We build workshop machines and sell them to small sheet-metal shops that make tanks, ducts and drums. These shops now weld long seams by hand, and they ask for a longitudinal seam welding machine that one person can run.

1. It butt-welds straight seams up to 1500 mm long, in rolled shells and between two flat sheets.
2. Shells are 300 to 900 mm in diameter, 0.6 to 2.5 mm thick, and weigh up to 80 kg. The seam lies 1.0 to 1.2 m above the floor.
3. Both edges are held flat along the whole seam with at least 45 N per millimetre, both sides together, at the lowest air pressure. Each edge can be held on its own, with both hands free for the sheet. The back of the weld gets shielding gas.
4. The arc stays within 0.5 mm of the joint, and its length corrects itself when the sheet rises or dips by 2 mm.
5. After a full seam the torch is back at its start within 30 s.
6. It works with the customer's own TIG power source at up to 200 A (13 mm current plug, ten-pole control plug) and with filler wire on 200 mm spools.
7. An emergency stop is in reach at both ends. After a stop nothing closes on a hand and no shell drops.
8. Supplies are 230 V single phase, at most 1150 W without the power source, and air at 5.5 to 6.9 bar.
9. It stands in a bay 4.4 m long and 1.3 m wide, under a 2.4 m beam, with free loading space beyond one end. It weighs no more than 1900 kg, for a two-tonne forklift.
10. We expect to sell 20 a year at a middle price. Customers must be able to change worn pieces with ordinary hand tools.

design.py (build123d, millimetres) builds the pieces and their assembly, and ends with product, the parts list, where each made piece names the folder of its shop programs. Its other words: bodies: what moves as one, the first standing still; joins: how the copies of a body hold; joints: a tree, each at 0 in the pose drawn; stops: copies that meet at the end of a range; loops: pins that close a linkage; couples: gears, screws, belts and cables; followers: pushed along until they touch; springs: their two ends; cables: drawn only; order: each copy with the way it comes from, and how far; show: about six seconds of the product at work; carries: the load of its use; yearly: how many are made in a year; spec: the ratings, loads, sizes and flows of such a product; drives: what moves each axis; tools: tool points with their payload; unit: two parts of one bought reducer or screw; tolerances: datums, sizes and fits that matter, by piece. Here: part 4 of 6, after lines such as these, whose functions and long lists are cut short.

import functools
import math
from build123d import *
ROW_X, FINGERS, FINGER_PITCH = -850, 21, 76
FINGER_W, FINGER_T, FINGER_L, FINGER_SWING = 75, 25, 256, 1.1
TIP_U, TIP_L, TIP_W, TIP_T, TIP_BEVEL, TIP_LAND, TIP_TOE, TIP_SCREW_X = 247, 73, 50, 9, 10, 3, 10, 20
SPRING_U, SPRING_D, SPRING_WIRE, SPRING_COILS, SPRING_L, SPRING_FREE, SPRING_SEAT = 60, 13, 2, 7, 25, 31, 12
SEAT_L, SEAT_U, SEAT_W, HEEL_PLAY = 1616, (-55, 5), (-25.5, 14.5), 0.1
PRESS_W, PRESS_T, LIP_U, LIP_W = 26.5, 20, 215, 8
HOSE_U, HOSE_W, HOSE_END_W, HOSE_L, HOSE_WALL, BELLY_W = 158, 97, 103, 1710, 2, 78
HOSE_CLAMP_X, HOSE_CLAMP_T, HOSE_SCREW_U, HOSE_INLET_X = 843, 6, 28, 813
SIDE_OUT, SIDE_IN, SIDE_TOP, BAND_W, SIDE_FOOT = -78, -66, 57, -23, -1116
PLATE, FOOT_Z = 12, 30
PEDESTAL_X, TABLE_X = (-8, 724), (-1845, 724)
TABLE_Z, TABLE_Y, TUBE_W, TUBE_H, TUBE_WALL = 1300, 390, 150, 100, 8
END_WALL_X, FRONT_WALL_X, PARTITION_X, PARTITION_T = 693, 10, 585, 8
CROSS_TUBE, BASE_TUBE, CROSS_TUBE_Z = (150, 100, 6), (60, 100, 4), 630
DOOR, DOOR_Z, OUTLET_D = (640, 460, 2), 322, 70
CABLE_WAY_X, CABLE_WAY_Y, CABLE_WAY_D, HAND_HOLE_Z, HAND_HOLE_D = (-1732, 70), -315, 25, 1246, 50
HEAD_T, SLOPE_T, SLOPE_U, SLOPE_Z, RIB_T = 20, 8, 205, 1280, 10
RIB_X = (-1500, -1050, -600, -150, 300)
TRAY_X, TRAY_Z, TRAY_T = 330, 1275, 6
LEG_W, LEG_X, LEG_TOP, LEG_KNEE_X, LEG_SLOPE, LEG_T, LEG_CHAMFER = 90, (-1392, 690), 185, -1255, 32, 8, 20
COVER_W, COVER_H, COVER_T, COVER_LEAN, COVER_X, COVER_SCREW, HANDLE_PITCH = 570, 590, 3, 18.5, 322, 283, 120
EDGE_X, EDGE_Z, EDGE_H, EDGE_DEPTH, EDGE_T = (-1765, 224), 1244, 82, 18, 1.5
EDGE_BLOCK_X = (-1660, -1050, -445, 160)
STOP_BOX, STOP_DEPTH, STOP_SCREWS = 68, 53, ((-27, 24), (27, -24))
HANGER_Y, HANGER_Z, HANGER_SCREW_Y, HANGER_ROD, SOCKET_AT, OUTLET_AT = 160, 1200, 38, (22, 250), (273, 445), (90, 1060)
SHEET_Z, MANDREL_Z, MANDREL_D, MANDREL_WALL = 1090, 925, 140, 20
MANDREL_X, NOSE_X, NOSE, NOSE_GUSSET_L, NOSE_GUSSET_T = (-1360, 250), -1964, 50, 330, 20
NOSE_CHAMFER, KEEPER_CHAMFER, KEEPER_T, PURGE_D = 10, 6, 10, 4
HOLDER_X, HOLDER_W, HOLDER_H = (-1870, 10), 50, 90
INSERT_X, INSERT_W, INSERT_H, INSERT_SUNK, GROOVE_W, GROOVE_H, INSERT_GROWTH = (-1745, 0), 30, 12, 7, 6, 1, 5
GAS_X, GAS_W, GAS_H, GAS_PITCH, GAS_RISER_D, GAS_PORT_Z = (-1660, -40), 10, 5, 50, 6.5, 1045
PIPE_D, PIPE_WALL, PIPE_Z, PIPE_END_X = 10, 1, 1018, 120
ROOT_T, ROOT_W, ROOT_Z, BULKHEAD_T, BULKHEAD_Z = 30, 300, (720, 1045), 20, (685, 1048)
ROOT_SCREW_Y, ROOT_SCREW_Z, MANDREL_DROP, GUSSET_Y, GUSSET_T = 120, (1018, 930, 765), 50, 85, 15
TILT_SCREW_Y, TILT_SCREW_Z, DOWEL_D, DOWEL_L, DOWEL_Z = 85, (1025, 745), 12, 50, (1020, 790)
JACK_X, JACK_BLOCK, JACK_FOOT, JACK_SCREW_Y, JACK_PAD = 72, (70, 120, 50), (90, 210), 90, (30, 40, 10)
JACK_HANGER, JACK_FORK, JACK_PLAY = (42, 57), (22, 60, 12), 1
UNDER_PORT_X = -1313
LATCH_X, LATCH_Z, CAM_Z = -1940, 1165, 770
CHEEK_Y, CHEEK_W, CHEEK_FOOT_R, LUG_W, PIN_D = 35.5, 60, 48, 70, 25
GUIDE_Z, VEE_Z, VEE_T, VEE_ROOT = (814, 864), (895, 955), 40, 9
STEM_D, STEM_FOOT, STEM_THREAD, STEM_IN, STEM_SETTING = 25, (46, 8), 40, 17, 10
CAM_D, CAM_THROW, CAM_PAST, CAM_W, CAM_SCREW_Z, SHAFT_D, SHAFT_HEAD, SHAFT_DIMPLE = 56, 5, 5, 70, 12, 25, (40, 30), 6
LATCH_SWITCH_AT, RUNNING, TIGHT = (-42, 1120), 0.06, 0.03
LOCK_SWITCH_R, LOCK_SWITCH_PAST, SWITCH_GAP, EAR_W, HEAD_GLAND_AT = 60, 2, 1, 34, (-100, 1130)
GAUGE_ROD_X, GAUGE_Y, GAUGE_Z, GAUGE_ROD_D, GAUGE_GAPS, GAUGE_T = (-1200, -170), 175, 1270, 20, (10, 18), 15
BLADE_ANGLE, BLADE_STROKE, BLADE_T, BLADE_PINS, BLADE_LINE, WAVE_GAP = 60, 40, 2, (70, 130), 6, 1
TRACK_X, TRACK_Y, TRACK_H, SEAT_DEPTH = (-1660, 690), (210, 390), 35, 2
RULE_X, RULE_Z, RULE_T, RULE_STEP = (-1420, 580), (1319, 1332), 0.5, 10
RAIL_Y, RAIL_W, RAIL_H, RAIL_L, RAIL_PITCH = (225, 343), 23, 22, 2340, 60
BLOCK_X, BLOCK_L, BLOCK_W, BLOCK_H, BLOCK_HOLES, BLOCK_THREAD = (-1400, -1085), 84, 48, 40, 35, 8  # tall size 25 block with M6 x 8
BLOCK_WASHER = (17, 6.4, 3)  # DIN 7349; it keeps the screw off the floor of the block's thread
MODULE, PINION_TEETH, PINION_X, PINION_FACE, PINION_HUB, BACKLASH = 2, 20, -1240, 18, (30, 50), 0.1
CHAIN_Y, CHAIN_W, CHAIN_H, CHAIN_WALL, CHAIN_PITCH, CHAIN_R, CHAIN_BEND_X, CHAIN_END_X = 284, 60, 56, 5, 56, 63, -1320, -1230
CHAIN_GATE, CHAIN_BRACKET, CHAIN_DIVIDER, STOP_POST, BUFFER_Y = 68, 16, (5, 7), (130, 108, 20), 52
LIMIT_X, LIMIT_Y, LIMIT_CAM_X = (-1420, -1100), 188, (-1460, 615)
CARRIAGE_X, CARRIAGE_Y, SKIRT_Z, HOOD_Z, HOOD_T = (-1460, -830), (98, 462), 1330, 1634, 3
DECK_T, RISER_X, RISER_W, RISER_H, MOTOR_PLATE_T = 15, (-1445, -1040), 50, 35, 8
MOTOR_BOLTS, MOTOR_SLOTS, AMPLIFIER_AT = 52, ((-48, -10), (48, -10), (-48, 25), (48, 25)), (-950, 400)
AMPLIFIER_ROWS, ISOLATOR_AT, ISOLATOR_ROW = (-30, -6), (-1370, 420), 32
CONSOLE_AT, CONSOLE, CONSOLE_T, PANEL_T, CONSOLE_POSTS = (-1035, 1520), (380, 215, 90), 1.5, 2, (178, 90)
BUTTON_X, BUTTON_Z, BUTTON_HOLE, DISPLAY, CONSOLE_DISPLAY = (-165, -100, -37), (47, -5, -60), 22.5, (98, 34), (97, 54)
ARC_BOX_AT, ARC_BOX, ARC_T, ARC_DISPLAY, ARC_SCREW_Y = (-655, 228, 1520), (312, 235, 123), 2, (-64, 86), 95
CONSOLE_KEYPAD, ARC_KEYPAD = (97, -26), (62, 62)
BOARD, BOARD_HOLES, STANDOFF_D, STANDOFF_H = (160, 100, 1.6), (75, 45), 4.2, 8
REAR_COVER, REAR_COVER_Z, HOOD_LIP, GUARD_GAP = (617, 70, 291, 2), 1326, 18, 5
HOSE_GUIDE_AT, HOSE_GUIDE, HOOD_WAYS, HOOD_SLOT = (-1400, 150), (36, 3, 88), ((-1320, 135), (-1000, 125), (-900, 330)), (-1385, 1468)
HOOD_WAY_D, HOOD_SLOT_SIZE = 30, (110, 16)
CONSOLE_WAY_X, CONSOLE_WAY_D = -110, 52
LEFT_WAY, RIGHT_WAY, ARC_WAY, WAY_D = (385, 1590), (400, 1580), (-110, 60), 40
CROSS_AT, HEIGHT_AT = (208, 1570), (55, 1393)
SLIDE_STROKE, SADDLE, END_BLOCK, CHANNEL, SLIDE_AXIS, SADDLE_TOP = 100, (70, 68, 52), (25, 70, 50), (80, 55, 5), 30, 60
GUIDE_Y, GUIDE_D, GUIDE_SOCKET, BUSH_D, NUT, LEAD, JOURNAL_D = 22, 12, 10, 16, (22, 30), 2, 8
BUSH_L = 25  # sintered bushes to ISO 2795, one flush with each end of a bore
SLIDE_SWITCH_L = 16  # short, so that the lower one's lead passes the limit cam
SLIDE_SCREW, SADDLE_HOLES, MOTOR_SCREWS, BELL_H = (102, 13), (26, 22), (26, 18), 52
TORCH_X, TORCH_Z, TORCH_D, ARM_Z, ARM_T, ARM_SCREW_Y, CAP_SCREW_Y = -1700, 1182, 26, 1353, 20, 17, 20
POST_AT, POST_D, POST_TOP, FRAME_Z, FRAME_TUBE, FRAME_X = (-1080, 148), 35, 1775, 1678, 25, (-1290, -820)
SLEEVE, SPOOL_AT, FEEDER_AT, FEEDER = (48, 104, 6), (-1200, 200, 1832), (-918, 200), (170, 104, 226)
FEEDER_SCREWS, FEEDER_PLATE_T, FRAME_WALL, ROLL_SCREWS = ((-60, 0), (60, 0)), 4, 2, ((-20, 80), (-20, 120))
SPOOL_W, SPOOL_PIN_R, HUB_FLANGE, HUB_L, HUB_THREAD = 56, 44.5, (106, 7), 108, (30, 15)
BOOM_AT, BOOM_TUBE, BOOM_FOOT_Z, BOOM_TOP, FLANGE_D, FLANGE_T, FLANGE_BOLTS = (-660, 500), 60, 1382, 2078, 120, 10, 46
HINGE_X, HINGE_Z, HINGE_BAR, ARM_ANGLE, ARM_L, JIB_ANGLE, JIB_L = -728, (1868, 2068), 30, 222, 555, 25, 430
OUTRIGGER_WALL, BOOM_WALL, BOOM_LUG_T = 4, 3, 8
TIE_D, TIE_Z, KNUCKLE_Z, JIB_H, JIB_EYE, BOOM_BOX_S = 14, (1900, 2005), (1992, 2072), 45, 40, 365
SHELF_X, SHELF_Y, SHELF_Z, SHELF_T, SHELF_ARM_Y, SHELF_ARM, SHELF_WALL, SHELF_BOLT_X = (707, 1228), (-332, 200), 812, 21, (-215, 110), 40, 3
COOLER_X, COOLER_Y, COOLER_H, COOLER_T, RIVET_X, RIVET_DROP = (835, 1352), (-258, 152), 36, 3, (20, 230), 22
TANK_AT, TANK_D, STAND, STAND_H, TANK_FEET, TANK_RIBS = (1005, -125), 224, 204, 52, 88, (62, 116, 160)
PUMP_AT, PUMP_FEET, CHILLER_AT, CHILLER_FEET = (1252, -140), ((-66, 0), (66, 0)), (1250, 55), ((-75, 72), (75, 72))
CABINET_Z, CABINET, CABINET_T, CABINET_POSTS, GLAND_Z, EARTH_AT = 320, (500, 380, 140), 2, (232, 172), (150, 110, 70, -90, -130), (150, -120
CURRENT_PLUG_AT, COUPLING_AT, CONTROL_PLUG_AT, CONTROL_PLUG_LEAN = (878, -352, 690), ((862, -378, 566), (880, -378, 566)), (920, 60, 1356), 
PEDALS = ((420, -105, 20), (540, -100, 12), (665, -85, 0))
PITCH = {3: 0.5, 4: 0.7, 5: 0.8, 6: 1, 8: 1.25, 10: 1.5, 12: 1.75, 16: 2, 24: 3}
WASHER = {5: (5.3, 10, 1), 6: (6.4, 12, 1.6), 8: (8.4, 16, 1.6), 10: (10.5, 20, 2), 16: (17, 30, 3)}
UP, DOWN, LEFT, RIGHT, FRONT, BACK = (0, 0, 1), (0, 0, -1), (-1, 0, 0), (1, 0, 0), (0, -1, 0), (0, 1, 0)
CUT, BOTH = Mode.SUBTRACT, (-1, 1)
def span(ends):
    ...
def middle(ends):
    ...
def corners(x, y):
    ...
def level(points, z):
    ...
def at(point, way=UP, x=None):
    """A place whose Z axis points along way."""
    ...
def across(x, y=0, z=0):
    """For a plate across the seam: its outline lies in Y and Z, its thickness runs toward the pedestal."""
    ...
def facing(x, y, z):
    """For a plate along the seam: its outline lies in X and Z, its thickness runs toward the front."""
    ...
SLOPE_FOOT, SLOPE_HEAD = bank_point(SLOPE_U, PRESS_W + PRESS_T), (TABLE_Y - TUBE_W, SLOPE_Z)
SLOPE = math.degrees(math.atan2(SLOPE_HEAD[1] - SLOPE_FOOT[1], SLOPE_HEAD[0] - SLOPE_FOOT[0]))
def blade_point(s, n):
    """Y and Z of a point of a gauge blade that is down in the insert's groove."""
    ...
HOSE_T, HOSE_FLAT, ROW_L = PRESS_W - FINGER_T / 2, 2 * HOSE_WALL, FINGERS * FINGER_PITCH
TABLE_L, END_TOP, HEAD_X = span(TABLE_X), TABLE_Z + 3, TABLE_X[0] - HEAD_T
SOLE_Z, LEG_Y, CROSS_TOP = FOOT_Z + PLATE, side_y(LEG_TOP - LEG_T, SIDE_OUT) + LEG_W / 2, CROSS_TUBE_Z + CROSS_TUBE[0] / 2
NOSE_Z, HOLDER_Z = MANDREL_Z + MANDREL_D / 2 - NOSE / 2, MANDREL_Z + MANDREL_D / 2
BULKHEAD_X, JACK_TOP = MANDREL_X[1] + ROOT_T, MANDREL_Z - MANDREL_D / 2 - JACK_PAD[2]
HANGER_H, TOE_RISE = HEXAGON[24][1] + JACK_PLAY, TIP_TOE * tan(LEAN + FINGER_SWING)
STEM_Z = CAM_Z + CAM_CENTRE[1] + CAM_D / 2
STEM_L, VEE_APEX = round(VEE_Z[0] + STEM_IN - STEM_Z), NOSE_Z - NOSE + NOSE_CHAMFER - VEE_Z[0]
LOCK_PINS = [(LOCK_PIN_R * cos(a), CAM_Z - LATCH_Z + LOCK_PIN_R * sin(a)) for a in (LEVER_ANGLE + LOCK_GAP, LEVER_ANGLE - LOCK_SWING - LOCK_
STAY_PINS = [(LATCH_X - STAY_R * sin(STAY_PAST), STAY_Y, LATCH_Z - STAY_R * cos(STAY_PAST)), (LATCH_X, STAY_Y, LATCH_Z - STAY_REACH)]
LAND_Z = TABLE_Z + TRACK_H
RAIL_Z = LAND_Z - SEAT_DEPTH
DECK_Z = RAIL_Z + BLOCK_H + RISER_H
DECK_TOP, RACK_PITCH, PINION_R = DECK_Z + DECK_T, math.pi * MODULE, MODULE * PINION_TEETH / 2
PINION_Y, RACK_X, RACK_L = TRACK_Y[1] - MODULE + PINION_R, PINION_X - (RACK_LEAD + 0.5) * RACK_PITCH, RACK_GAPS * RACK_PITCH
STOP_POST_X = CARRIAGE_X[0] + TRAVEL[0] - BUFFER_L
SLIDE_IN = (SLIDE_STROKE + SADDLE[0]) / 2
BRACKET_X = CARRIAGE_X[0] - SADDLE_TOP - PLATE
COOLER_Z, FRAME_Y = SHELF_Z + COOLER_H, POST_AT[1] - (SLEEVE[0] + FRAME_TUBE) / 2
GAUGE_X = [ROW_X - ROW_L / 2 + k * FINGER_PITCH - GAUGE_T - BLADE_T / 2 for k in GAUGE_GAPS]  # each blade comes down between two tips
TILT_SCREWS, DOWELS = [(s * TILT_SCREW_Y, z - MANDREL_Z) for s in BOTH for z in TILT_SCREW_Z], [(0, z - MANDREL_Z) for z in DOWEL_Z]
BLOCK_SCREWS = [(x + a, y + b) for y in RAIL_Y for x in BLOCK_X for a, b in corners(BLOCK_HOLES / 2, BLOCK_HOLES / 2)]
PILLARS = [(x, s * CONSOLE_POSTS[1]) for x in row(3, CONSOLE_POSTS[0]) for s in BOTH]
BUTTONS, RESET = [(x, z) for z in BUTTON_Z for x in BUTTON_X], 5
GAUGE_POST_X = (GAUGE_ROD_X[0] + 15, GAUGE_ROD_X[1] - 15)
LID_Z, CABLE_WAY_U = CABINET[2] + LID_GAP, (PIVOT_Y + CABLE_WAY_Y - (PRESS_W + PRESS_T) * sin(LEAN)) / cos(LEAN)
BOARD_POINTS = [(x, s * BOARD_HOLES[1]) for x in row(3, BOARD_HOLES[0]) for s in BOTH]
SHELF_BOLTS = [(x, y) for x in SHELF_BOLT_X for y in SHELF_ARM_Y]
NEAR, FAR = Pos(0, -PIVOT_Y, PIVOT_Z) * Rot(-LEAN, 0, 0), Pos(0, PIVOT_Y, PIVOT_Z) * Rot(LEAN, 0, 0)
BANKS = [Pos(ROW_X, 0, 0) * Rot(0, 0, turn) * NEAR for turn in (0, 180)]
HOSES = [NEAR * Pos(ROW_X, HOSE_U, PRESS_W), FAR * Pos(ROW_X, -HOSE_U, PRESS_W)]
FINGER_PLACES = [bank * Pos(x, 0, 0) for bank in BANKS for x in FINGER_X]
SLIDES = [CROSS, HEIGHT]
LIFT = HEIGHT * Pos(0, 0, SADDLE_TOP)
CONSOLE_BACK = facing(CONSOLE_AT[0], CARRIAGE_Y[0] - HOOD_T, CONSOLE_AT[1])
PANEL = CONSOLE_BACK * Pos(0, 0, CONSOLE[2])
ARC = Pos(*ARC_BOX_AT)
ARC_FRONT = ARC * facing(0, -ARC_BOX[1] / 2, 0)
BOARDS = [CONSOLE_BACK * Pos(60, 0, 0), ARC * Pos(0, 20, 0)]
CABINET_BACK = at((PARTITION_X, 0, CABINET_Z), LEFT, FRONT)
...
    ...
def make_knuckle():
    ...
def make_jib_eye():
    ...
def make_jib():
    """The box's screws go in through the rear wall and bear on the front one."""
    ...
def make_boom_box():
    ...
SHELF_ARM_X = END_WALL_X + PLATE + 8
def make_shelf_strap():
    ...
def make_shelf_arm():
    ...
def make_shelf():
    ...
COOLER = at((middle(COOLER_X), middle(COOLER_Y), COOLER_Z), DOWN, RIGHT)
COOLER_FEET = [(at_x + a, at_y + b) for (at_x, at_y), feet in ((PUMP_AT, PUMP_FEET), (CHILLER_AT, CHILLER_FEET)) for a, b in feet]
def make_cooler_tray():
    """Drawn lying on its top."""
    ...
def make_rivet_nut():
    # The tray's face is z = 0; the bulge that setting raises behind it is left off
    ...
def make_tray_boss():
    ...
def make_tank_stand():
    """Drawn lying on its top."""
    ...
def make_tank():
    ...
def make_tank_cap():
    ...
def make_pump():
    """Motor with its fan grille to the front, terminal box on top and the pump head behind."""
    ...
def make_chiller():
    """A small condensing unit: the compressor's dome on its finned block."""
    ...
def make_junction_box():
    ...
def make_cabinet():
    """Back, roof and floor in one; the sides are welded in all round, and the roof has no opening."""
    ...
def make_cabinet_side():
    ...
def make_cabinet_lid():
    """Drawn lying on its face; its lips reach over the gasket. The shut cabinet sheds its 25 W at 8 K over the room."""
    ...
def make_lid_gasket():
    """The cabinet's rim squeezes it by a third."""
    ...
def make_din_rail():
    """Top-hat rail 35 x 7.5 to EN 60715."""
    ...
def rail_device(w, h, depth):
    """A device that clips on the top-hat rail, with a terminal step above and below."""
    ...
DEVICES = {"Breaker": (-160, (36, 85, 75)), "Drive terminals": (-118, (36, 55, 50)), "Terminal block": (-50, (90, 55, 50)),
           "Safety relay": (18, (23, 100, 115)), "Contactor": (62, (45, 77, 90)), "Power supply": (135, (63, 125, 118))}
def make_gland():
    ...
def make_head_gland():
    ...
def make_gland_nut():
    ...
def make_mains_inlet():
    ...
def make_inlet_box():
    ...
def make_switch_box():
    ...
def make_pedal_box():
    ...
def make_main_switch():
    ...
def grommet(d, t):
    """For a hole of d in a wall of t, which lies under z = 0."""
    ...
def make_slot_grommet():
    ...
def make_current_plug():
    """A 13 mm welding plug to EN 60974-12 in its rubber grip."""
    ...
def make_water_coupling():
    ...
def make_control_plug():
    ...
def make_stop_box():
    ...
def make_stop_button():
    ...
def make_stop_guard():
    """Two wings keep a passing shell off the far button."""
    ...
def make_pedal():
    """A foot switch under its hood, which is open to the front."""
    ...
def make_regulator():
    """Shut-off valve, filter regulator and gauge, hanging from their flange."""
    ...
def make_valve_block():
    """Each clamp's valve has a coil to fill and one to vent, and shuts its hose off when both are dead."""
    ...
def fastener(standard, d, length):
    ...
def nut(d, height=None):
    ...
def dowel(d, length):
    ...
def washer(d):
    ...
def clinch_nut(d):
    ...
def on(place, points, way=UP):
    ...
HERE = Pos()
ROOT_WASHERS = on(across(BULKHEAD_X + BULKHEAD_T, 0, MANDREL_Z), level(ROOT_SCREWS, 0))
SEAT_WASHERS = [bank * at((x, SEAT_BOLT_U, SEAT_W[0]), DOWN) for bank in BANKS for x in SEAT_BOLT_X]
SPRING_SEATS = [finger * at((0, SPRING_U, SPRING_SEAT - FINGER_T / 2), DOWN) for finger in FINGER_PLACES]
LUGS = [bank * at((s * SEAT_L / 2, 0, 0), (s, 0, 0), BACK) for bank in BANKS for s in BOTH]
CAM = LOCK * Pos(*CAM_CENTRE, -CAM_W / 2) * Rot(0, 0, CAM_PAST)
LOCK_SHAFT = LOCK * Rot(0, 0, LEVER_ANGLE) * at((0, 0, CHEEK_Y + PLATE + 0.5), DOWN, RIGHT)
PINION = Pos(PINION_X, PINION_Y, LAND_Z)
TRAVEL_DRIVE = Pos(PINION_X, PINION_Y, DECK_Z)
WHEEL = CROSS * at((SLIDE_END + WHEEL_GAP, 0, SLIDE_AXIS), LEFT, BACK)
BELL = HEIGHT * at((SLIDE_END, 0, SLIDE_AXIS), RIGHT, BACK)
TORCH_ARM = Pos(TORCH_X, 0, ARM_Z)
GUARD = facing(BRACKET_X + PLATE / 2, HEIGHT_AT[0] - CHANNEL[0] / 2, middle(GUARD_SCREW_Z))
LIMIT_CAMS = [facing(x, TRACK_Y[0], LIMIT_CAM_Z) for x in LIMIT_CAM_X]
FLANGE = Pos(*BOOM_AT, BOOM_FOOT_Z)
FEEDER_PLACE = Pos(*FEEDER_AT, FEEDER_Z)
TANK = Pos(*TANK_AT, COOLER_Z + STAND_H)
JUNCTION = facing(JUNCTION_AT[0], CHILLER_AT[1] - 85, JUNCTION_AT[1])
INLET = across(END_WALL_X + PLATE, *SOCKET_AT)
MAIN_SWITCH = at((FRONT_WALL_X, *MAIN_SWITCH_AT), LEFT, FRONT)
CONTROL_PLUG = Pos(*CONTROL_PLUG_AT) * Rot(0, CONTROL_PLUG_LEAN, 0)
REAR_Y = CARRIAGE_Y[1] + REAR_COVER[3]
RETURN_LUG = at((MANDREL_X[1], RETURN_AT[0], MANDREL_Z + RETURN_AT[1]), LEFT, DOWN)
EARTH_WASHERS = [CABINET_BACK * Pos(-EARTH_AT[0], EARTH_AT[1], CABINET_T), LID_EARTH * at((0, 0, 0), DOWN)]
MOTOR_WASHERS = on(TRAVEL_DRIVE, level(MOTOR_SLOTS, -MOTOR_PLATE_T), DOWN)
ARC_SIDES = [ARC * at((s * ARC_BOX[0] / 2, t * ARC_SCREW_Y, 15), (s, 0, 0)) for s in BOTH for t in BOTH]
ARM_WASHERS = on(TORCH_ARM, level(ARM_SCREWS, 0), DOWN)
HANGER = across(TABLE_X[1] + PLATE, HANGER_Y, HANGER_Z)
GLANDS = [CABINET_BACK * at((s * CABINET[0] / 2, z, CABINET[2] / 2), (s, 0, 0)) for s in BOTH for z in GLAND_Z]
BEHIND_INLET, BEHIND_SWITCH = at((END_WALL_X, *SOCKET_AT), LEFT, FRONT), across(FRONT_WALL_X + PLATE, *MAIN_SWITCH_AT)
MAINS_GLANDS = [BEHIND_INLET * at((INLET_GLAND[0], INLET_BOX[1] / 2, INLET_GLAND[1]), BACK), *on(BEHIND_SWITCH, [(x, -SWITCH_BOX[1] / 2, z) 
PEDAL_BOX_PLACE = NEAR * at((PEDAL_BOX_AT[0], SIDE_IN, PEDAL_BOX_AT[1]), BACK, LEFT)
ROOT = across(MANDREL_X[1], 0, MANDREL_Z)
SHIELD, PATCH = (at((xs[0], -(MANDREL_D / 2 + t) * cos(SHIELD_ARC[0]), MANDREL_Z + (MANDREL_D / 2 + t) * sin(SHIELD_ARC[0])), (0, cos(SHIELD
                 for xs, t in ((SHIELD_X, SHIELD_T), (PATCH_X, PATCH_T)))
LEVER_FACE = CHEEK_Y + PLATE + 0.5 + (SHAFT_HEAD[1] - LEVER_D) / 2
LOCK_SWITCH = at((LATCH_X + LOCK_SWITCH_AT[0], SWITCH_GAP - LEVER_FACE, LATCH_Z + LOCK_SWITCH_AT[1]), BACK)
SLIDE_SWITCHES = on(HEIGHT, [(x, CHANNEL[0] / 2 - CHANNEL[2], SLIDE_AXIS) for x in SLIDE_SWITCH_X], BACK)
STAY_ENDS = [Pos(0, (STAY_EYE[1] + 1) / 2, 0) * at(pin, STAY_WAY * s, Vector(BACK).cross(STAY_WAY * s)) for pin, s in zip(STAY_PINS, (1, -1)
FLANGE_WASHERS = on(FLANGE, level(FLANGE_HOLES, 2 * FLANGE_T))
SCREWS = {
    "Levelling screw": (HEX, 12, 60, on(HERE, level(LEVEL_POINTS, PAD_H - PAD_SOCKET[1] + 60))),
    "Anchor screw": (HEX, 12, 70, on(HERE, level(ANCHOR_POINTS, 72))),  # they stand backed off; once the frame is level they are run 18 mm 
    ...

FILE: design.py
# These clamp too little to stay tight by their stretch. They are bought with a dry nylon patch to DIN 267-28, which can be undone and harms no plastics; the earth screws have serrated washers.
PATCHED = ["Patch screw", "Return screw", "Door screw", "Chain screw", "Amplifier screw", "Isolator screw", "Hood screw", "Rear cover screw", "Panel screw", "Board screw", "Bracket screw",
           "Chassis screw", "Arc cover screw", "Guard screw", "Sleeve screw", "Feeder screw", "Hinge bolt", "Boom box screw", "Edge screw", "Handle screw", "Cover screw", "Cooler screw", "Din screw",
           "Lid screw", "Regulator screw"]


def spread(piece, places):
    return [place * piece for place in places]


def screws(name):
    return spread(fastener(*SCREWS[name][:3]), SCREWS[name][3])


if __name__ == "__main__":
    tube_y, tube_z = TABLE_Y - TUBE_W / 2, TABLE_Z - TUBE_H / 2
    base_z, slope_x = FOOT_Z + BASE_TUBE[0] / 2, middle(TABLE_X)
    slide_ends = [slide * Rot(0, 0, turn) * Pos(SLIDE_IN, 0, SLIDE_AXIS) for slide in SLIDES for turn in (0, 180)]
    guides = [slide * at((0, s * GUIDE_Y, SLIDE_AXIS), RIGHT) for slide in SLIDES for s in BOTH]
    controls = [PANEL * Pos(x, z, PANEL_T) for x, z in BUTTONS]
    frame_z = FRAME_Z + FRAME_TUBE / 2
    assembly = Compound(children=[
        *spread(make_side_plate(), [NEAR * facing(0, SIDE_IN, 0), FAR * facing(0, -SIDE_OUT, 0)]),  # Side plate
        across(END_WALL_X) * make_end_wall(),  # End wall-1
        across(FRONT_WALL_X) * make_front_wall(),  # Front wall-1
        across(FRONT_WALL_X - DOOR[2], 0, DOOR_Z) * make_service_door(),  # Service door-1
        across(PARTITION_X) * make_partition(),  # Partition-1
        *spread(make_base_tube(), [at((x, 0, base_z), BACK, UP) for x in (JACK_X, END_WALL_X - BASE_TUBE[1] / 2)]),  # Base tube
        at((JACK_X, 0, CROSS_TUBE_Z), BACK, UP) * make_cross_tube(),  # Cross tube-1
        across(BULKHEAD_X, 0, MANDREL_Z) * make_bulkhead(),  # Bulkhead-1
        *spread(make_gusset(), [facing(BULKHEAD_X + BULKHEAD_T, y, MANDREL_Z) for y in (-GUSSET_Y, GUSSET_Y + GUSSET_T)]),  # Gusset
        *spread(make_pressure_plate(), [NEAR * Pos(ROW_X, 0, PRESS_W), FAR * at((ROW_X, 0, PRESS_W + PRESS_T), DOWN, RIGHT)]),  # Pressure plate
        *spread(make_lip(), [bank * Pos(0, LIP_U - LIP_W / 2, FINGER_T / 2) for bank in BANKS]),  # Lip
        *spread(make_rib(), [at((x - s * RIB_T / 2, 0, TABLE_Z - TUBE_H), (s, 0, 0), (0, s, 0)) for s in BOTH for x in RIB_X]),  # Rib
        across(TABLE_X[0], -tube_y, tube_z) * make_front_tube(),  # Front tube-1
        across(TABLE_X[0], tube_y, tube_z) * make_rear_tube(),  # Rear tube-1
        *spread(make_slope_plate(), [Pos(slope_x, 0, 0) * Rot(0, 0, turn) * Pos(0, *SLOPE_FOOT) * Rot(SLOPE, 0, 0) for turn in (180, 0)]),  # Slope plate
        across(HEAD_X, 0, TABLE_Z) * make_head_plate(),  # Head plate-1
        across(TABLE_X[1], 0, TABLE_Z) * make_tail_plate(),  # Tail plate-1
        Pos(TRAY_X, 0, TRAY_Z) * make_pedal_tray(),  # Pedal tray-1
        *spread(make_leg_sole(), [Pos(0, -LEG_Y, FOOT_Z), at((0, LEG_Y, SOLE_Z), DOWN, RIGHT)]),  # Leg sole
        *spread(make_leg_web(), [facing(0, s * LEG_Y + LEG_T / 2, SOLE_Z) for s in BOTH]),  # Leg web
        *spread(make_leg_cap(), [Pos(0, s * LEG_Y, SOLE_Z) for s in BOTH]),  # Leg cap
        *spread(make_foot_pad(), on(HERE, level(LEVEL_POINTS, 0))),  # Foot pad
        *spread(nut(12), on(HERE, level(LEVEL_POINTS + ANCHOR_POINTS, SOLE_Z))),  # Lock nut
        *spread(make_edge_block(), [Pos(x, -TABLE_Y - 6, EDGE_Z) for x in EDGE_BLOCK_X]),  # Edge block
        at((middle(EDGE_X), -TABLE_Y - EDGE_DEPTH, EDGE_Z), BACK, LEFT) * make_edge_cover(),  # Edge cover-1
        *spread(make_access_cover(), COVERS),  # Access cover
        *spread(make_handle(), [cover * Pos(0, 0, COVER_T) for cover in COVERS]),  # Handle
        HANGER * make_hanger_block(),  # Hanger block-1
        HANGER * Pos(0, 0, 2) * make_hanger_rod(),  # Hanger rod-1
        # finger banks
        *spread(make_clamp_hose(), HOSES),  # Clamp hose
        *spread(make_hose_belly(), HOSES),  # Hose belly
        *spread(make_hose_clamp(), [bank * Pos(s * HOSE_CLAMP_X, HOSE_U, PRESS_W - HOSE_FLAT - HOSE_CLAMP_T) for bank in BANKS for s in BOTH]),  # Hose clamp
        *spread(make_seating_bar(), BANKS),  # Seating bar
        *spread(make_adjusting_plate(), [bank * Pos(0, 0, SEAT_W[1]) for bank in BANKS]),  # Adjusting plate
        *spread(make_heel_rod(), [bank * at((0, 0, 0), RIGHT) for bank in BANKS]),  # Heel rod
        *spread(make_rod_lug(), LUGS),  # Rod lug
        *spread(make_finger(), FINGER_PLACES),  # Finger
        *spread(make_tip(), [finger * Pos(0, TIP_U, -FINGER_T / 2 - TIP_T) for finger in FINGER_PLACES]),  # Tip
        *spread(make_finger_spring(), SPRING_SEATS),  # Finger spring
        *spread(make_spring_screw(), [finger * at((0, SPRING_U, SEAT_W[1]), DOWN) for finger in FINGER_PLACES]),  # Spring screw
        *spread(washer(10), SEAT_WASHERS),  # Seat washer
        # mandrel
        across(MANDREL_X[0], 0, MANDREL_Z) * make_mandrel_tube(),  # Mandrel tube-1
        at((MANDREL_X[0], 0, MANDREL_Z), LEFT) * make_mandrel_cap(),  # Mandrel cap-1
        Pos(NOSE_X + NOSE_L / 2, 0, NOSE_Z) * make_nose(),  # Nose-1
        facing(NOSE_X + NOSE_L, NOSE_GUSSET_T / 2, NOSE_Z - NOSE / 2) * make_nose_gusset(),  # Nose gusset-1
        across(NOSE_X - KEEPER_T, 0, NOSE_Z) * make_keeper(),  # Keeper-1
        Pos(0, 0, HOLDER_Z) * make_insert_holder(),  # Insert holder-1
        Pos(0, 0, SHEET_Z - INSERT_H) * make_backing_insert(),  # Backing insert-1
        Pos(HOLDER_X[0], 0, PIPE_Z) * make_water_pipe(),  # Water pipe-1
        ROOT * make_root_plate(),  # Root plate-1
        *spread(dowel(DOWEL_D, DOWEL_L), on(ROOT, level(DOWELS, 0))),  # Root dowel
        *spread(nut(16, 8), on(ROOT, level(TILT_SCREWS, 0), DOWN)),  # Tilt nut
        SHIELD * make_mandrel_shield(),  # Mandrel shield-1
        PATCH * make_mandrel_patch(),  # Mandrel patch-1
        Pos(JACK_X, 0, JACK_TOP) * make_jack_pad(),  # Jack pad-1
        Pos(JACK_X, 0, JACK_TOP - HANGER_H) * make_jack_hanger(),  # Jack hanger-1
        Pos(JACK_X, 0, JACK_TOP - HANGER_H - JACK_FORK[2]) * make_jack_fork(),  # Jack fork-1
        Pos(JACK_X, 0, CROSS_TOP) * make_jack_foot(),  # Jack foot-1
        Pos(JACK_X, 0, CROSS_TOP + PLATE) * make_jack_block(),  # Jack block-1
        *spread(make_hose_nipple(), [at((GAS_X[1], -HOLDER_W / 2, GAS_PORT_Z), FRONT), at((UNDER_PORT_X, 0, MANDREL_Z - MANDREL_D / 2), DOWN)]),  # Hose nipple
        *spread(make_pipe_union(), [across(PIPE_END_X, s * PIPE_R, PIPE_Z) for s in BOTH]),  # Pipe union
        RETURN_LUG * make_return_lug(),  # Return lug-1
        *spread(washer(16), ROOT_WASHERS),  # Root washer
        # latch
        Pos(LATCH_X, 0, LATCH_Z) * make_latch_lug(),  # Latch lug-1
        Pos(LATCH_X, CHEEK_Y + PLATE - 15, LATCH_Z - 48) * make_latch_stop(),  # Latch stop-1
        facing(LATCH_X, PIN_L / 2, LATCH_Z) * make_latch_pin(),  # Latch pin-1
        *spread(make_latch_cheek(), [facing(LATCH_X, y, LATCH_Z) for y in (-CHEEK_Y, CHEEK_Y + PLATE)]),  # Latch cheek
        Pos(LATCH_X, 0, GUIDE_Z[0]) * make_latch_guide(),  # Latch guide-1
        across(LATCH_X - VEE_T / 2, 0, VEE_Z[0]) * make_vee_block(),  # Vee block-1
        Pos(LATCH_X, 0, STEM_Z) * make_latch_stem(),  # Latch stem-1
        Pos(LATCH_X, 0, VEE_Z[0] - 8) * nut(16, 8),  # Stem nut-1
        CAM * make_lock_cam(),  # Lock cam-1
        LOCK_SHAFT * make_lock_shaft(),  # Lock shaft-1
        LOCK_SHAFT * at((-SHAFT_HEAD[0] / 2, 0, -SHAFT_HEAD[1] / 2), RIGHT) * make_lock_lever(),  # Lock lever-1
        *spread(make_lock_pin(), on(facing(LATCH_X, -CHEEK_Y, LATCH_Z), level(LOCK_PINS, 0))),  # Lock pin
        across(LATCH_X + CHEEK_W / 2 + 2, *LATCH_SWITCH_AT) * proximity_switch(70),  # Latch switch-1
        *spread(nut(12, 6), [at((HEAD_X, *LATCH_SWITCH_AT), LEFT), *[Pos(x, LIMIT_Y, DECK_TOP) for x in LIMIT_X]]),  # Switch nut
        LOCK_SWITCH * proximity_switch(30, 8),  # Lock switch-1
        *spread(nut(8, 4), [LOCK_SWITCH * Pos(0, 0, LEVER_FACE - SWITCH_GAP - CHEEK_Y), *[p * Pos(0, 0, CHANNEL[2]) for p in SLIDE_SWITCHES]]),  # Small switch nut
        at((HEAD_X, *HEAD_GLAND_AT), LEFT) * make_head_gland(),  # Head gland-1
        facing(*STAY_PINS[0]) * make_stay_lug(),  # Stay lug-1
        facing(*STAY_PINS[1]) * make_stay_boss(),  # Stay boss-1
        STAY_ENDS[0] * make_stay_rod(),  # Stay rod-1
        STAY_ENDS[1] * make_stay_tube(),  # Stay tube-1
        *spread(make_stay_screw(), on(HERE, STAY_PINS, BACK)),  # Stay screw
        # alignment gauges
        across(GAUGE_ROD_X[0], GAUGE_Y, GAUGE_Z) * make_gauge_rod(),  # Gauge rod-1
        *spread(make_gauge_post(), [across(x - GAUGE_T / 2, GAUGE_Y, GAUGE_Z) for x in GAUGE_POST_X]),  # Gauge post
        *spread(make_gauge_carrier(), [across(x, GAUGE_Y, GAUGE_Z) for x in GAUGE_X]),  # Gauge carrier
        *spread(make_gauge_blade(), [across(x + GAUGE_T, *blade_point(BLADE_STROKE, 0)) * Rot(0, 0, BLADE_ANGLE) for x in GAUGE_X]),  # Gauge blade
        *spread(make_shoulder_screw(), GAUGE_PINS),  # Shoulder screw
        *spread(ring(12, 6.4, WAVE_GAP), [pin * Pos(0, 0, BLADE_T) for pin in GAUGE_PINS]),  # Wave washer
        *spread(make_star_knob(), [Pos(x + GAUGE_T / 2, GAUGE_Y, GAUGE_Z + GAUGE_ROD_D / 2) for x in GAUGE_X]),  # Star knob
        # track
        Pos(0, 0, TABLE_Z) * make_track(),  # Track-1
        facing(middle(RULE_X), TRACK_Y[0], RULE_Z[1]) * make_track_rule(),  # Track rule-1
        *spread(make_rail(), [Pos(middle(TRACK_X), y, RAIL_Z) for y in RAIL_Y]),  # Rail
        *spread(make_runner_block(), [Pos(x, y, RAIL_Z) for y in RAIL_Y for x in BLOCK_X]),  # Runner block
        Pos(RACK_X, TRACK_Y[1] - MODULE, RAIL_Z) * make_rack(),  # Rack-1
        Pos(TRACK_X[1], CHAIN_Y, LAND_Z) * make_chain_run(),  # Chain run-1
        Pos(CHAIN_BEND_X, CHAIN_Y, CHAIN_AXIS_Z) * make_chain_bend(),  # Chain bend-1
        across(TRACK_X[1], 0, TABLE_Z) * make_track_end(),  # Track end-1
        across(STOP_POST_X - STOP_POST[2], CHAIN_Y, LAND_Z) * make_stop_post(),  # Stop post-1
        *spread(make_buffer(), [*[at((STOP_POST_X, CHAIN_Y + s * BUFFER_Y, BUFFER_Z[0]), RIGHT) for s in BOTH], at((TRACK_X[1], RAIL_Y[0], BUFFER_Z[1]), LEFT)]),  # Buffer
        *spread(make_limit_cam(), LIMIT_CAMS),  # Limit cam
        # carriage
        Pos(CARRIAGE_X[0], 0, DECK_Z) * make_deck(),  # Deck-1
        *spread(make_riser(), [Pos(middle(RISER_X), y, DECK_Z - RISER_H) for y in RAIL_Y]),  # Riser
        across(CARRIAGE_X[0], 0, DECK_Z) * make_left_end(),  # Left end-1
        across(CARRIAGE_X[1] - PLATE, 0, DECK_Z) * make_right_end(),  # Right end-1
        across(CHAIN_END_X, CHAIN_Y, DECK_TOP) * make_chain_post(),  # Chain post-1
        TRAVEL_DRIVE * Pos(0, 0, -MOTOR_PLATE_T) * make_motor_plate(),  # Motor plate-1
        TRAVEL_DRIVE * make_travel_motor(),  # Travel motor-1
        TRAVEL_DRIVE * make_travel_rotor(),  # Travel rotor-1
        TRAVEL_DRIVE * make_travel_output(),  # Travel output-1
        *spread(washer(6), MOTOR_WASHERS),  # Motor washer
        *spread(ring(*BLOCK_WASHER), on(HERE, level(BLOCK_SCREWS, DECK_TOP))),  # Block washer
        PINION * make_pinion(),  # Pinion-1
        Pos(*AMPLIFIER_AT, DECK_TOP) * make_amplifier(),  # Amplifier-1
        Pos(*ISOLATOR_AT, DECK_TOP) * make_arc_isolator(),  # Arc isolator-1
        *spread(proximity_switch(100), [Pos(x, LIMIT_Y, LAND_Z) for x in LIMIT_X]),  # Limit switch
        HOOD * make_hood(),  # Hood-1
        Pos(REAR_COVER_X, REAR_Y - REAR_COVER[1] / 2, REAR_COVER_Z) * make_rear_cover(),  # Rear cover-1
        *spread(clinch_nut(5), on(CONSOLE_BACK, level(PILLARS, -HOOD_T), DOWN)),  # Hood nut
        *spread(grommet(HOOD_WAY_D, HOOD_T), on(HERE, level(HOOD_WAYS, HOOD_TOP))),  # Hood grommet
        facing(HOOD_SLOT[0], CARRIAGE_Y[0] - HOOD_T, HOOD_SLOT[1]) * make_slot_grommet(),  # Slot grommet-1

        *spread(grommet(WAY_D, PLATE), [at((CARRIAGE_X[0], *LEFT_WAY), LEFT), across(CARRIAGE_X[1], *RIGHT_WAY)]),  # End grommet
        CONSOLE_BACK * Pos(CONSOLE_WAY_X, 0, CONSOLE_T) * grommet(CONSOLE_WAY_D, CONSOLE_T + HOOD_T),  # Console grommet-1
        ARC * at((ARC_WAY[0], ARC_BOX[1] / 2, ARC_WAY[1]), BACK) * grommet(WAY_D, ARC_T),  # Arc grommet-1
        *spread(clinch_nut(4), [p * at((0, 0, -ARC_T), DOWN) for p in ARC_SIDES]),  # Arc nut
        Pos(*HOSE_GUIDE_AT, HOOD_TOP) * make_hose_guide(),  # Hose guide-1
        CONSOLE_BACK * make_console(),  # Console-1
        *spread(pillar(CONSOLE[2] - CONSOLE_T), on(CONSOLE_BACK, level(PILLARS, CONSOLE_T))),  # Console pillar
        PANEL * make_console_panel(),  # Console panel-1
        controls[1] * make_push_button(),  # Start button-1
        controls[2] * make_push_button(),  # Halt button-1
        *spread(make_push_button(), controls[3:5]),  # Jog button
        controls[RESET] * make_push_button(),  # Reset button-1
        *spread(make_knob(), controls[:1] + controls[RESET + 1:]),  # Selector
        *spread(make_control_nut(), on(PANEL, level(BUTTONS, 0), DOWN)),  # Control nut
        *spread(make_display(), [PANEL * Pos(*CONSOLE_DISPLAY, 0), ARC_FRONT * Pos(*ARC_DISPLAY, -ARC_T)]),  # Display
        PANEL * Pos(*CONSOLE_KEYPAD, PANEL_T) * make_console_keypad(),  # Console keypad-1
        BOARDS[0] * Pos(0, 0, STANDOFF_H) * make_control_board(),  # Control board-1
        BOARDS[1] * Pos(0, 0, STANDOFF_H) * make_arc_board(),  # Arc board-1
        *spread(ring(STANDOFF_D, 3, STANDOFF_H), [p for board in BOARDS for p in on(board, level(BOARD_POINTS, 0))]),  # Standoff
        ARC_BRACKET * make_arc_bracket(),  # Arc bracket-1
        ARC * make_arc_chassis(),  # Arc chassis-1
        ARC * at((0, 0, ARC_BOX[2] + ARC_T), DOWN, RIGHT) * make_arc_cover(),  # Arc cover-1
        ARC_FRONT * Pos(*ARC_KEYPAD, 0) * make_arc_keypad(),  # Arc keypad-1
        # torch slides
        *spread(make_slide_channel(), SLIDES),  # Slide channel
        *spread(make_end_block(), slide_ends),  # End block
        *spread(make_bearing_outer(), [end * at((0, 0, 0), RIGHT) for end in slide_ends]),  # Bearing outer
        *spread(ring(12.5, 8, 7), [end * at((0, 0, 0), RIGHT) for end in slide_ends]),  # Bearing inner
        *spread(make_guide_rod(), guides),  # Guide rod
        *spread(ring(BUSH_D + TIGHT, GUIDE_D + RUNNING, BUSH_L), [guide * Pos(0, 0, z) for z in (SADDLE[0] / 2 - BUSH_L, -SADDLE[0] / 2) for guide in guides]),  # Guide bush
        *spread(make_saddle(), [slide * Pos(0, 0, SLIDE_AXIS) for slide in SLIDES]),  # Saddle
        *spread(make_lead_screw(), [slide * at((0, 0, SLIDE_AXIS), RIGHT, BACK) for slide in SLIDES]),  # Lead screw
        *spread(ring(NUT[0] + TIGHT, 12.1, NUT[1]), [slide * at((SADDLE[0] / 2, 0, SLIDE_AXIS), LEFT) for slide in SLIDES]),  # Lead nut
        WHEEL * make_handwheel(),  # Handwheel-1
        across(BRACKET_X, *HEIGHT_AT) * make_slide_bracket(),  # Slide bracket-1
        GUARD * make_slide_guard(),  # Slide guard-1
        *spread(proximity_switch(SLIDE_SWITCH_L, 8), SLIDE_SWITCHES),  # Height switch
        BELL * make_motor_bell(),  # Motor bell-1
        BELL * Pos(0, 0, 10) * ring(22, JOURNAL_D, 32),  # Coupling-1
        BELL * Pos(0, 0, BELL_H) * make_height_motor(),  # Height motor-1
        BELL * Pos(0, 0, BELL_H) * make_height_encoder(),  # Height encoder-1
        BELL * Pos(0, 0, BELL_H) * make_height_rotor(),  # Height rotor-1
        LIFT * make_lift_cylinder(),  # Lift cylinder-1
        LIFT * make_lift_rods(),  # Lift rods-1
        TORCH_ARM * make_torch_arm(),  # Torch arm-1
        TORCH_ARM * make_torch_cap(),  # Torch cap-1
        *spread(washer(6), ARM_WASHERS),  # Arm washer
        Pos(TORCH_X, 0, TORCH_Z) * make_torch(),  # Torch-1
        # wire feeder
        Pos(*POST_AT, DECK_Z) * make_feeder_post(),  # Feeder post-1
        Pos(*POST_AT, HOOD_TOP) * make_feeder_collar(),  # Feeder collar-1
        Pos(*POST_AT, FRAME_Z) * make_feeder_sleeve(),  # Feeder sleeve-1
        across(FRAME_X[0], FRAME_Y, frame_z) * make_feeder_beam(),  # Feeder beam-1
        at((SPOOL_AT[0], FRAME_Y + FRAME_TUBE / 2, frame_z), BACK, RIGHT) * make_spool_arm(),  # Spool arm-1
        Pos(SPOOL_AT[0], SPOOL_AT[1] + FRAME_TUBE / 2, FRAME_Z + FRAME_TUBE) * make_spool_strut(),  # Spool strut-1
        facing(*SPOOL_AT) * make_spool_hub(),  # Spool hub-1
        facing(*SPOOL_AT) * Pos(0, 0, HUB_L) * make_spool_nut(),  # Spool nut-1
        FEEDER_PLACE * Pos(0, 0, -FEEDER_PLATE_T) * make_feeder_plate(),  # Feeder plate-1
        FEEDER_PLACE * make_feeder(),  # Feeder-1
        FEEDER_PLACE * facing(0, -FEEDER[1] / 2, 0) * make_feeder_drive(),  # Feeder drive-1
        # hose boom
        across(CARRIAGE_X[1], BOOM_AT[1], BOOM_FOOT_Z - BOOM_TUBE / 2) * make_outrigger(),  # Outrigger-1
        FLANGE * make_boom_base(),  # Boom base-1
        FLANGE * Pos(0, 0, FLANGE_T) * make_boom_foot(),  # Boom foot-1
        *spread(washer(8), FLANGE_WASHERS),  # Flange washer
        FLANGE * Pos(0, 0, 2 * FLANGE_T) * make_boom_post(),  # Boom post-1
        *spread(make_boom_lug(), [Pos(HINGE_X, BOOM_AT[1], z) for z in (HINGE_Z[0] - BOOM_LUG_T, HINGE_Z[1])]),  # Boom lug
        BOOM_ARM * Pos(0, 0, HINGE_Z[0]) * make_hinge_bar(),  # Hinge bar-1
        BOOM_ARM * at((HINGE_BAR / 2, 0, HINGE_Z[1] - 27), RIGHT, UP) * make_boom_arm(),  # Boom arm-1
        BOOM_ARM * Pos(HINGE_BAR / 2, 0, TIE_Z[0]) * Rot(0, -TIE_ANGLE, 0) * at((0, 0, 0), RIGHT, UP) * make_boom_tie(),  # Boom tie-1
        BOOM_ARM * Pos(ARM_L, 0, KNUCKLE_Z[0]) * make_knuckle(),  # Knuckle-1
        JIB * make_jib_eye(),  # Jib eye-1
        JIB * at((JIB_EYE / 2, 0, 0), RIGHT, UP) * make_jib(),  # Jib-1
        JIB * facing(BOOM_BOX_S, -HINGE_BAR / 2, 0) * make_boom_box(),  # Boom box-1
        # shelf and water cooler
        *spread(make_shelf_strap(), [across(END_WALL_X + PLATE, y, SHELF_Z - SHELF_T) for y in SHELF_ARM_Y]),  # Shelf strap
        *spread(make_shelf_arm(), [across(SHELF_ARM_X, y, SHELF_Z - SHELF_T - SHELF_ARM / 2) for y in SHELF_ARM_Y]),  # Shelf arm
        Pos(middle(SHELF_X), middle(SHELF_Y), SHELF_Z - SHELF_T) * make_shelf(),  # Shelf-1
        *spread(make_tray_boss(), on(HERE, level(SHELF_BOLTS, SHELF_Z))),  # Tray boss
        COOLER * make_cooler_tray(),  # Cooler tray-1
        *spread(make_rivet_nut(), on(COOLER, [(x, span(COOLER_Y) / 2, RIVET_DROP) for x in RIVET_X], BACK)),  # Rivet nut
        TANK * at((0, 0, 0), DOWN, RIGHT) * make_tank_stand(),  # Tank stand-1
        *spread(clinch_nut(6), on(HERE, level(COOLER_FEET, COOLER_Z - COOLER_T), DOWN) + on(TANK, level(corners(TANK_FEET, TANK_FEET), -COOLER_T), DOWN)),  # Cooler nut
        TANK * make_tank(),  # Tank-1
        TANK * make_tank_cap(),  # Tank cap-1
        Pos(*PUMP_AT, COOLER_Z) * make_pump(),  # Pump-1
        Pos(*CHILLER_AT, COOLER_Z) * make_chiller(),  # Chiller-1
        JUNCTION * make_junction_box(),  # Junction box-1
        # electrics and air
        CABINET_BACK * make_cabinet(),  # Cabinet-1
        *spread(make_cabinet_side(), [CABINET_BACK * across(x) for x in (-CABINET[0] / 2, CABINET[0] / 2 - CABINET_T)]),  # Cabinet side
        *spread(pillar(LID_Z - CABINET_T), on(CABINET_BACK, level(corners(*CABINET_POSTS), CABINET_T))),  # Cabinet pillar
        CABINET_BACK * at((0, 0, LID_Z + CABINET_T), DOWN, RIGHT) * make_cabinet_lid(),  # Cabinet lid-1
        CABINET_BACK * Pos(0, 0, LID_Z) * make_lid_gasket(),  # Lid gasket-1
        *spread(washer(5), EARTH_WASHERS),  # Earth washer
        EARTH_WASHERS[1] * Pos(0, 0, WASHER[5][2]) * nut(5),  # Earth nut-1
        CABINET_BACK * Pos(0, 0, CABINET_T) * make_din_rail(),  # Din rail-1
        CABINET_BACK * Pos(DEVICES["Breaker"][0], 0, CABINET_T) * rail_device(*DEVICES["Breaker"][1]),  # Breaker-1
        CABINET_BACK * Pos(DEVICES["Drive terminals"][0], 0, CABINET_T) * rail_device(*DEVICES["Drive terminals"][1]),  # Drive terminals-1
        CABINET_BACK * Pos(DEVICES["Terminal block"][0], 0, CABINET_T) * rail_device(*DEVICES["Terminal block"][1]),  # Terminal block-1
        CABINET_BACK * Pos(DEVICES["Safety relay"][0], 0, CABINET_T) * rail_device(*DEVICES["Safety relay"][1]),  # Safety relay-1
        CABINET_BACK * Pos(DEVICES["Contactor"][0], 0, CABINET_T) * rail_device(*DEVICES["Contactor"][1]),  # Contactor-1
        CABINET_BACK * Pos(DEVICES["Power supply"][0], 0, CABINET_T) * rail_device(*DEVICES["Power supply"][1]),  # Power supply-1
        *spread(make_gland(), GLANDS + MAINS_GLANDS),  # Gland
        *spread(make_gland_nut(), [gland * at((0, 0, -CABINET_T), DOWN) for gland in GLANDS]),  # Gland nut
        INLET * make_mains_inlet(),  # Mains inlet-1
        MAIN_SWITCH * make_main_switch(),  # Main switch-1
        BEHIND_INLET * make_inlet_box(),  # Inlet box-1
        BEHIND_SWITCH * make_switch_box(),  # Switch box-1
        PEDAL_BOX_PLACE * make_pedal_box(),  # Pedal box-1
        *spread(grommet(HAND_HOLE_D, TUBE_WALL), [facing(x, -TABLE_Y, HAND_HOLE_Z) for x in CABLE_WAY_X]),  # Hand hole grommet
        *spread(grommet(CABLE_WAY_D, TUBE_WALL), [Pos(x, CABLE_WAY_Y, TABLE_Z - TUBE_H + TUBE_WALL) for x in CABLE_WAY_X]),  # Tube grommet
        *spread(grommet(CABLE_WAY_D, PRESS_T), on(NEAR, [(x, CABLE_WAY_U, PRESS_W) for x in CABLE_WAY_X], DOWN)),  # Beam grommet
        across(END_WALL_X + PLATE, *OUTLET_AT) * grommet(OUTLET_D, PLATE),  # Outlet grommet-1
        *spread(make_stop_box(), STOPS),  # Stop box
        *spread(make_stop_button(), [box * Pos(0, 0, STOP_DEPTH) for box in STOPS]),  # Stop button
        STOPS[1] * Pos(0, 0, STOP_DEPTH) * make_stop_guard(),  # Stop guard-1
        *spread(make_pedal(), [Pos(x, y, TRAY_Z + TRAY_T) * Rot(0, 0, turn) for x, y, turn in PEDALS]),  # Pedal
        Pos(*CURRENT_PLUG_AT) * make_current_plug(),  # Current plug-1
        *spread(make_water_coupling(), on(HERE, COUPLING_AT)),  # Water coupling
        CONTROL_PLUG * make_control_plug(),  # Control plug-1
        REGULATOR * make_regulator(),  # Regulator-1
        VALVES * make_valve_block(),  # Valve block-1
        # screws
        *screws("Levelling screw"),  # Levelling screw
        *screws("Anchor screw"),  # Anchor screw
        *screws("Spacing screw"),  # Spacing screw
        *screws("Hose screw"),  # Hose screw
        *screws("Seat screw"),  # Seat screw
        *screws("Seat bolt"),  # Seat bolt
        *screws("Lug screw"),  # Lug screw
        *screws("Tip screw"),  # Tip screw
        *screws("Insert screw"),  # Insert screw
        *screws("Root screw"),  # Root screw
        *screws("Tilt screw"),  # Tilt screw
        *screws("Patch screw"),  # Patch screw
        *screws("Return screw"),  # Return screw
        *screws("Jack screw"),  # Jack screw
        *screws("Jack bolt"),  # Jack bolt
        *screws("Pin screw"),  # Pin screw
        *screws("Cam screw"),  # Cam screw
        *screws("Lever screw"),  # Lever screw
        *screws("Gauge screw"),  # Gauge screw
        *screws("Door screw"),  # Door screw
        *screws("Track bolt"),  # Track bolt
        *screws("Track screw"),  # Track screw
        *screws("Rail screw"),  # Rail screw
        *screws("Rack screw"),  # Rack screw
        *screws("Chain screw"),  # Chain screw
        *screws("Track end screw"),  # Track end screw
        *screws("Stop post screw"),  # Stop post screw
        *screws("Limit cam screw"),  # Limit cam screw
        *screws("Block screw"),  # Block screw
        *screws("Motor screw"),  # Motor screw
        *screws("Motor plate screw"),  # Motor plate screw
        *screws("Pinion screw"),  # Pinion screw
        *screws("Amplifier screw"),  # Amplifier screw
        *screws("Isolator screw"),  # Isolator screw
        *screws("Chain post screw"),  # Chain post screw
        *screws("Hood screw"),  # Hood screw
        *screws("Rear cover screw"),  # Rear cover screw
        *screws("Panel screw"),  # Panel screw
        *screws("Board screw"),  # Board screw
        *screws("Bracket screw"),  # Bracket screw
        *screws("Chassis screw"),  # Chassis screw
        *screws("Arc cover screw"),  # Arc cover screw
        *screws("Slide screw"),  # Slide screw
        *screws("Saddle screw"),  # Saddle screw
        *screws("Wheel screw"),  # Wheel screw
        *screws("Bell screw"),  # Bell screw
        *screws("Guard screw"),  # Guard screw
        *screws("Lift screw"),  # Lift screw
        *screws("Nut screw"),  # Nut screw
        *screws("Arm screw"),  # Arm screw
        *screws("Torch screw"),  # Torch screw
        *screws("Sleeve screw"),  # Sleeve screw
        *screws("Hub screw"),  # Hub screw
        *screws("Feeder screw"),  # Feeder screw
        *screws("Roll screw"),  # Roll screw
        *screws("Flange bolt"),  # Flange bolt
        *screws("Hinge bolt"),  # Hinge bolt
        *screws("Jib bolt"),  # Jib bolt
        *screws("Boom box screw"),  # Boom box screw
        *screws("Edge screw"),  # Edge screw
        *screws("Handle screw"),  # Handle screw
        *screws("Cover screw"),  # Cover screw
        *screws("Stop box screw"),  # Stop box screw
        *screws("Hanger screw"),  # Hanger screw
        *screws("Inlet screw"),  # Inlet screw
        *screws("Main switch screw"),  # Main switch screw
        *screws("Pedal box screw"),  # Pedal box screw
        *screws("Shelf bolt"),  # Shelf bolt
        *screws("Cooler screw"),  # Cooler screw
        *screws("Tank screw"),  # Tank screw
        *screws("Junction screw"),  # Junction screw
        *screws("Din screw"),  # Din screw
        *screws("Earth screw"),  # Earth screw
        *screws("Lid earth screw"),  # Lid earth screw
        *screws("Lid screw"),  # Lid screw
        *screws("Regulator screw"),  # Regulator screw
        *screws("Valve screw"),  # Valve screw
    ])


# ---------------------------------------------------------------- the product
S235, S355, DC01, C45, ALU = "mild steel S235", "structural steel S355", "steel DC01", "steel C45", "aluminium 6061-T6"
BLUE, CREAM, GREEN, SLATE, BLACK, DARK, ZINC = "#17478f paint", "#d9d0b4 paint", "#24452f paint", "#3a3a3c paint", "#1f1f20 paint", "blackened steel", "zinc steel"
PEDESTAL_PARTS = ["Side plate", "End wall", "Front wall", "Partition", "Base tube", "Cross tube", "Bulkhead", "Gusset", "Leg sole", "Leg web", "Leg cap"]
TABLE_PARTS = ["Pressure plate", "Lip", "Rib", "Front tube", "Rear tube", "Slope plate", "Head plate", "Tail plate", "Pedal tray", "Edge block", "Latch lug", "Latch stop", "Stay lug", "Gauge post"]
MADE = [
    (PEDESTAL_PARTS + TABLE_PARTS + ["Deck", "Left end", "Right end", "Chain post", "Outrigger"], S235, BLUE),
    (["Service door", "Hood", "Rear cover", "Console", "Arc cover"], DC01, BLUE),
    (["Mandrel tube", "Mandrel cap", "Nose", "Nose gusset", "Keeper", "Insert holder", "Root plate", "Jack pad", "Jack hanger", "Jack fork"], S355, "#38383b steel"),  # oiled mill scale
    (["Mandrel shield", "Mandrel patch"], S235, "#38383b steel"),
    (["Latch cheek", "Latch guide", "Lock pin", "Stay boss"], S355, DARK),
    (["Rod lug", "Jack block", "Jack foot", "Track end", "Stop post", "Limit cam", "Motor plate", "Riser"], S235, DARK),
    (["Latch pin", "Vee block", "Lock cam", "Lock shaft", "Lock lever", "Pinion"], C45, DARK),
    (["Latch stem"], "alloy steel 42CrMo4", DARK),
    (["Foot pad", "Hose clamp", "Gauge rod", "Gauge carrier", "Arc bracket", "Hanger block", "Hanger rod"], S235, ZINC),
    (["Track", "Seating bar", "Adjusting plate"], S235, "steel"),
    (["Heel rod"], C45, "steel"),
    (["Feeder post"], S235, BLUE),
    (["Hose guide", "Shelf strap", "Shelf arm"], S235, "#77787a paint"),
    (["Feeder sleeve", "Feeder beam", "Spool arm", "Spool strut", "Feeder plate"], S235, GREEN),
    (["Boom foot", "Boom post", "Boom lug", "Hinge bar", "Boom arm", "Boom tie", "Knuckle", "Jib eye", "Jib"], S235, CREAM),
    (["Boom base"], S235, "#d9683a paint"),
    (["Access cover", "Cooler tray", "Tank stand"], DC01, BLACK),
    (["Tray boss"], S235, BLACK),
    (["Console panel", "Arc chassis"], DC01, SLATE),
    (["Cabinet", "Cabinet side", "Cabinet lid"], DC01, "light grey paint"),
    (["Edge cover", "Gauge blade", "Slide guard"], "stainless steel 304", "stainless steel"),
    (["Finger", "Slide channel", "End block", "Saddle", "Slide bracket"], ALU, "aluminium"),
    (["Handwheel", "Motor bell"], ALU, "black anodised aluminium"),
    (["Tip", "Backing insert", "Water pipe"], "copper", "copper"),
    (["Feeder collar"], "brass C360", "brass"),
    (["Finger spring"], "spring steel", "steel"),
    (["Guide rod"], "hardened shaft steel", "steel"),
    (["Torch arm", "Torch cap"], "phenolic laminate", "#3b2a20 plastic"),
    (["Shelf"], "plywood", "#857743 paint"),
    (["Control board", "Arc board"], "FR4", "green plastic"),
]


def thread(male, d, points, way, length, pitch=None):
    return [{"male": male, "d": d, "pitch": pitch or PITCH[d], "from": list(p), "to": list(Vector(*p) + Vector(*way) * length)} for p in points]


def unit(name, grams, finish, material="steel", threads=None, **more):
    return {"bought": name, "grams": grams, "finish": finish, "material": material, **({"threads": threads} if threads else {}), **more}


ORIGIN = [(0, 0, 0)]
GEARMOTOR, SERVO = "DC servo motor 24 V 100 W with 100:1 planetary gearbox and 500-line encoder", "DC servo motor 24 V 30 W, 750 rpm geared, with encoder"
HOSE_UNIT = "pneumatic hose actuator with inlet fitting, 63 mm, 10 bar"
LEAD_SET, CYLINDER, CHAIN = "lead screw Tr12x2 with turned ends and bronze nut", "guided air cylinder 25 x 60", "cable chain 50 x 46 with divider, R63"
STOP_UNIT, TANK_UNIT = "emergency stop button 40 mm in box, 2 NC contacts", "coolant tank 8 l with cap"
GAS_SPRING, SMALL_SWITCH = "gas spring 8/19 with eyes, 500 N, stroke 100, 310 long", "inductive proximity switch M8 x 30, 24 V, 2 mm on all metals"
CONTROL_THREAD = thread(True, 22, ORIGIN, DOWN, 14, 1)
PLANNED = {
    "Latch stem": thread(True, 16, [(0, 0, STEM_L)], DOWN, STEM_THREAD - 3),
    "Vee block": thread(False, 16, [(0, 0, VEE_T / 2)], BACK, STEM_IN + STEM_SETTING),
}
BOUGHT = {
    "Lock nut": {"bought": "ISO4032 M12"},
    "Stem nut": {"bought": "ISO4035 M16"},
    "Arm washer": {"bought": "ISO7089 M6"},
    "Seat washer": {"bought": "ISO7089 M10"},
    "Root washer": {"bought": "ISO7089 M16"},
    "Flange washer": {"bought": "ISO7089 M8"},
    "Tilt nut": {"bought": "ISO4035 M16"},
    "Small switch nut": {"bought": "ISO4035 M8x1"},
    "Root dowel": {"bought": f"ISO2338 {DOWEL_D}x{DOWEL_L}"},
    "Head gland": {"bought": "GLAND M16"},
    "Motor washer": {"bought": "ISO7089 M6"},
    "Switch nut": {"bought": "ISO4035 M12x1"},
    "Earth nut": {"bought": "ISO4032 M5"},
    "Arc nut": {"bought": "CLINCH M4"},
    "Hood nut": {"bought": "CLINCH M5"},
    "Cooler nut": {"bought": "CLINCH M6"},
    "Standoff": {"bought": "STANDOFF M3x8"},
    "Bearing outer": {"bought": "BEARING 608"},
    "Bearing inner": {"bought": "BEARING 608"},
    "Handle": unit("bow handle 120 with brass inserts M6", 60, "black plastic", "PA6", thread(False, 6, [(0, s * HANDLE_PITCH / 2, 0) for s in BOTH], UP, 12)),
    "Clamp hose": unit(HOSE_UNIT, 560, "#8a2b22 rubber", "rubber NBR"),
    "Hose belly": unit(HOSE_UNIT, 540, "#8a2b22 rubber", "rubber NBR"),
    "Hose nipple": unit("hose nipple M10 for 8 mm hose", 18, "brass", "brass", thread(True, 10, ORIGIN, DOWN, 8)),
    "Latch switch": unit("inductive proximity switch M12 x 70, 24 V", 35, "nickel", "brass", thread(True, 12, ORIGIN, UP, 70, 1)),
    "Limit switch": unit("inductive proximity switch M12 x 100, 24 V", 45, "nickel", "brass", thread(True, 12, ORIGIN, UP, 100, 1)),
    "Lock switch": unit(SMALL_SWITCH, 12, "nickel", "brass", thread(True, 8, ORIGIN, UP, 30, 1)),
    "Height switch": unit("inductive proximity switch M8 x 16, 24 V, 2 mm", 8, "nickel", "brass", thread(True, 8, ORIGIN, UP, SLIDE_SWITCH_L, 1)),
    "Stay tube": unit(GAS_SPRING, 150, BLACK),
    "Stay rod": unit(GAS_SPRING, 75, "steel"),
    "Stay screw": unit("shoulder screw 8 x 12 M6 to ISO 7379", 12, DARK, "steel", thread(True, 6, ORIGIN, DOWN, 11)),
    "Wave washer": unit("wave spring washer 6.4 x 12 x 0.2, 1.6 high when free, 15 N at 1", 0.2, "steel", "spring steel"),  # drawn flat at its fitted height
    "Track rule": unit("self-adhesive steel rule 2000 x 13", 100, "#e6e4dc paint"),
    "Rivet nut": unit("blind rivet nut M6", 4, ZINC),
    "Shoulder screw": unit("shoulder screw 6 x 3 M5", 5, DARK, "steel", thread(True, 5, ORIGIN, DOWN, 9)),
    "Spring screw": unit("shoulder screw 8 x 40 M6 to ISO 7379", 23, DARK, "steel", thread(True, 6, ORIGIN, DOWN, 11)),
    "Earth washer": unit("serrated lock washer M5 to DIN 6798 A", 0.4, ZINC),  # its teeth bite through the paint; drawn flat
    "Pipe union": unit("compression union 10 mm with hose tail", 45, "brass", "brass"),
    "Return lug": unit("cable lug 70 mm2 for M10", 45, "copper", "copper"),
    "Star knob": unit("star knob 40 with stud M8", 35, "black plastic", "PA6", thread(True, 8, ORIGIN, UP, 14)),
    "Rail": unit("profile rail size 25 x 2340", 7500, "steel", "bearing steel"),
    "Runner block": unit("ball runner block size 25 with wipers", 510, "steel", "bearing steel", thread(False, 6, level(corners(BLOCK_HOLES / 2, BLOCK_HOLES / 2), BLOCK_H), DOWN, BLOCK_THREAD)),
    "Block washer": unit("heavy washer DIN 7349 6.4 x 17 x 3", 5, ZINC),
    "Rack": unit("gear rack module 2, 20 x 20", 5100, DARK),
    "Chain run": unit(CHAIN, 2400, "black plastic", "PA6"),
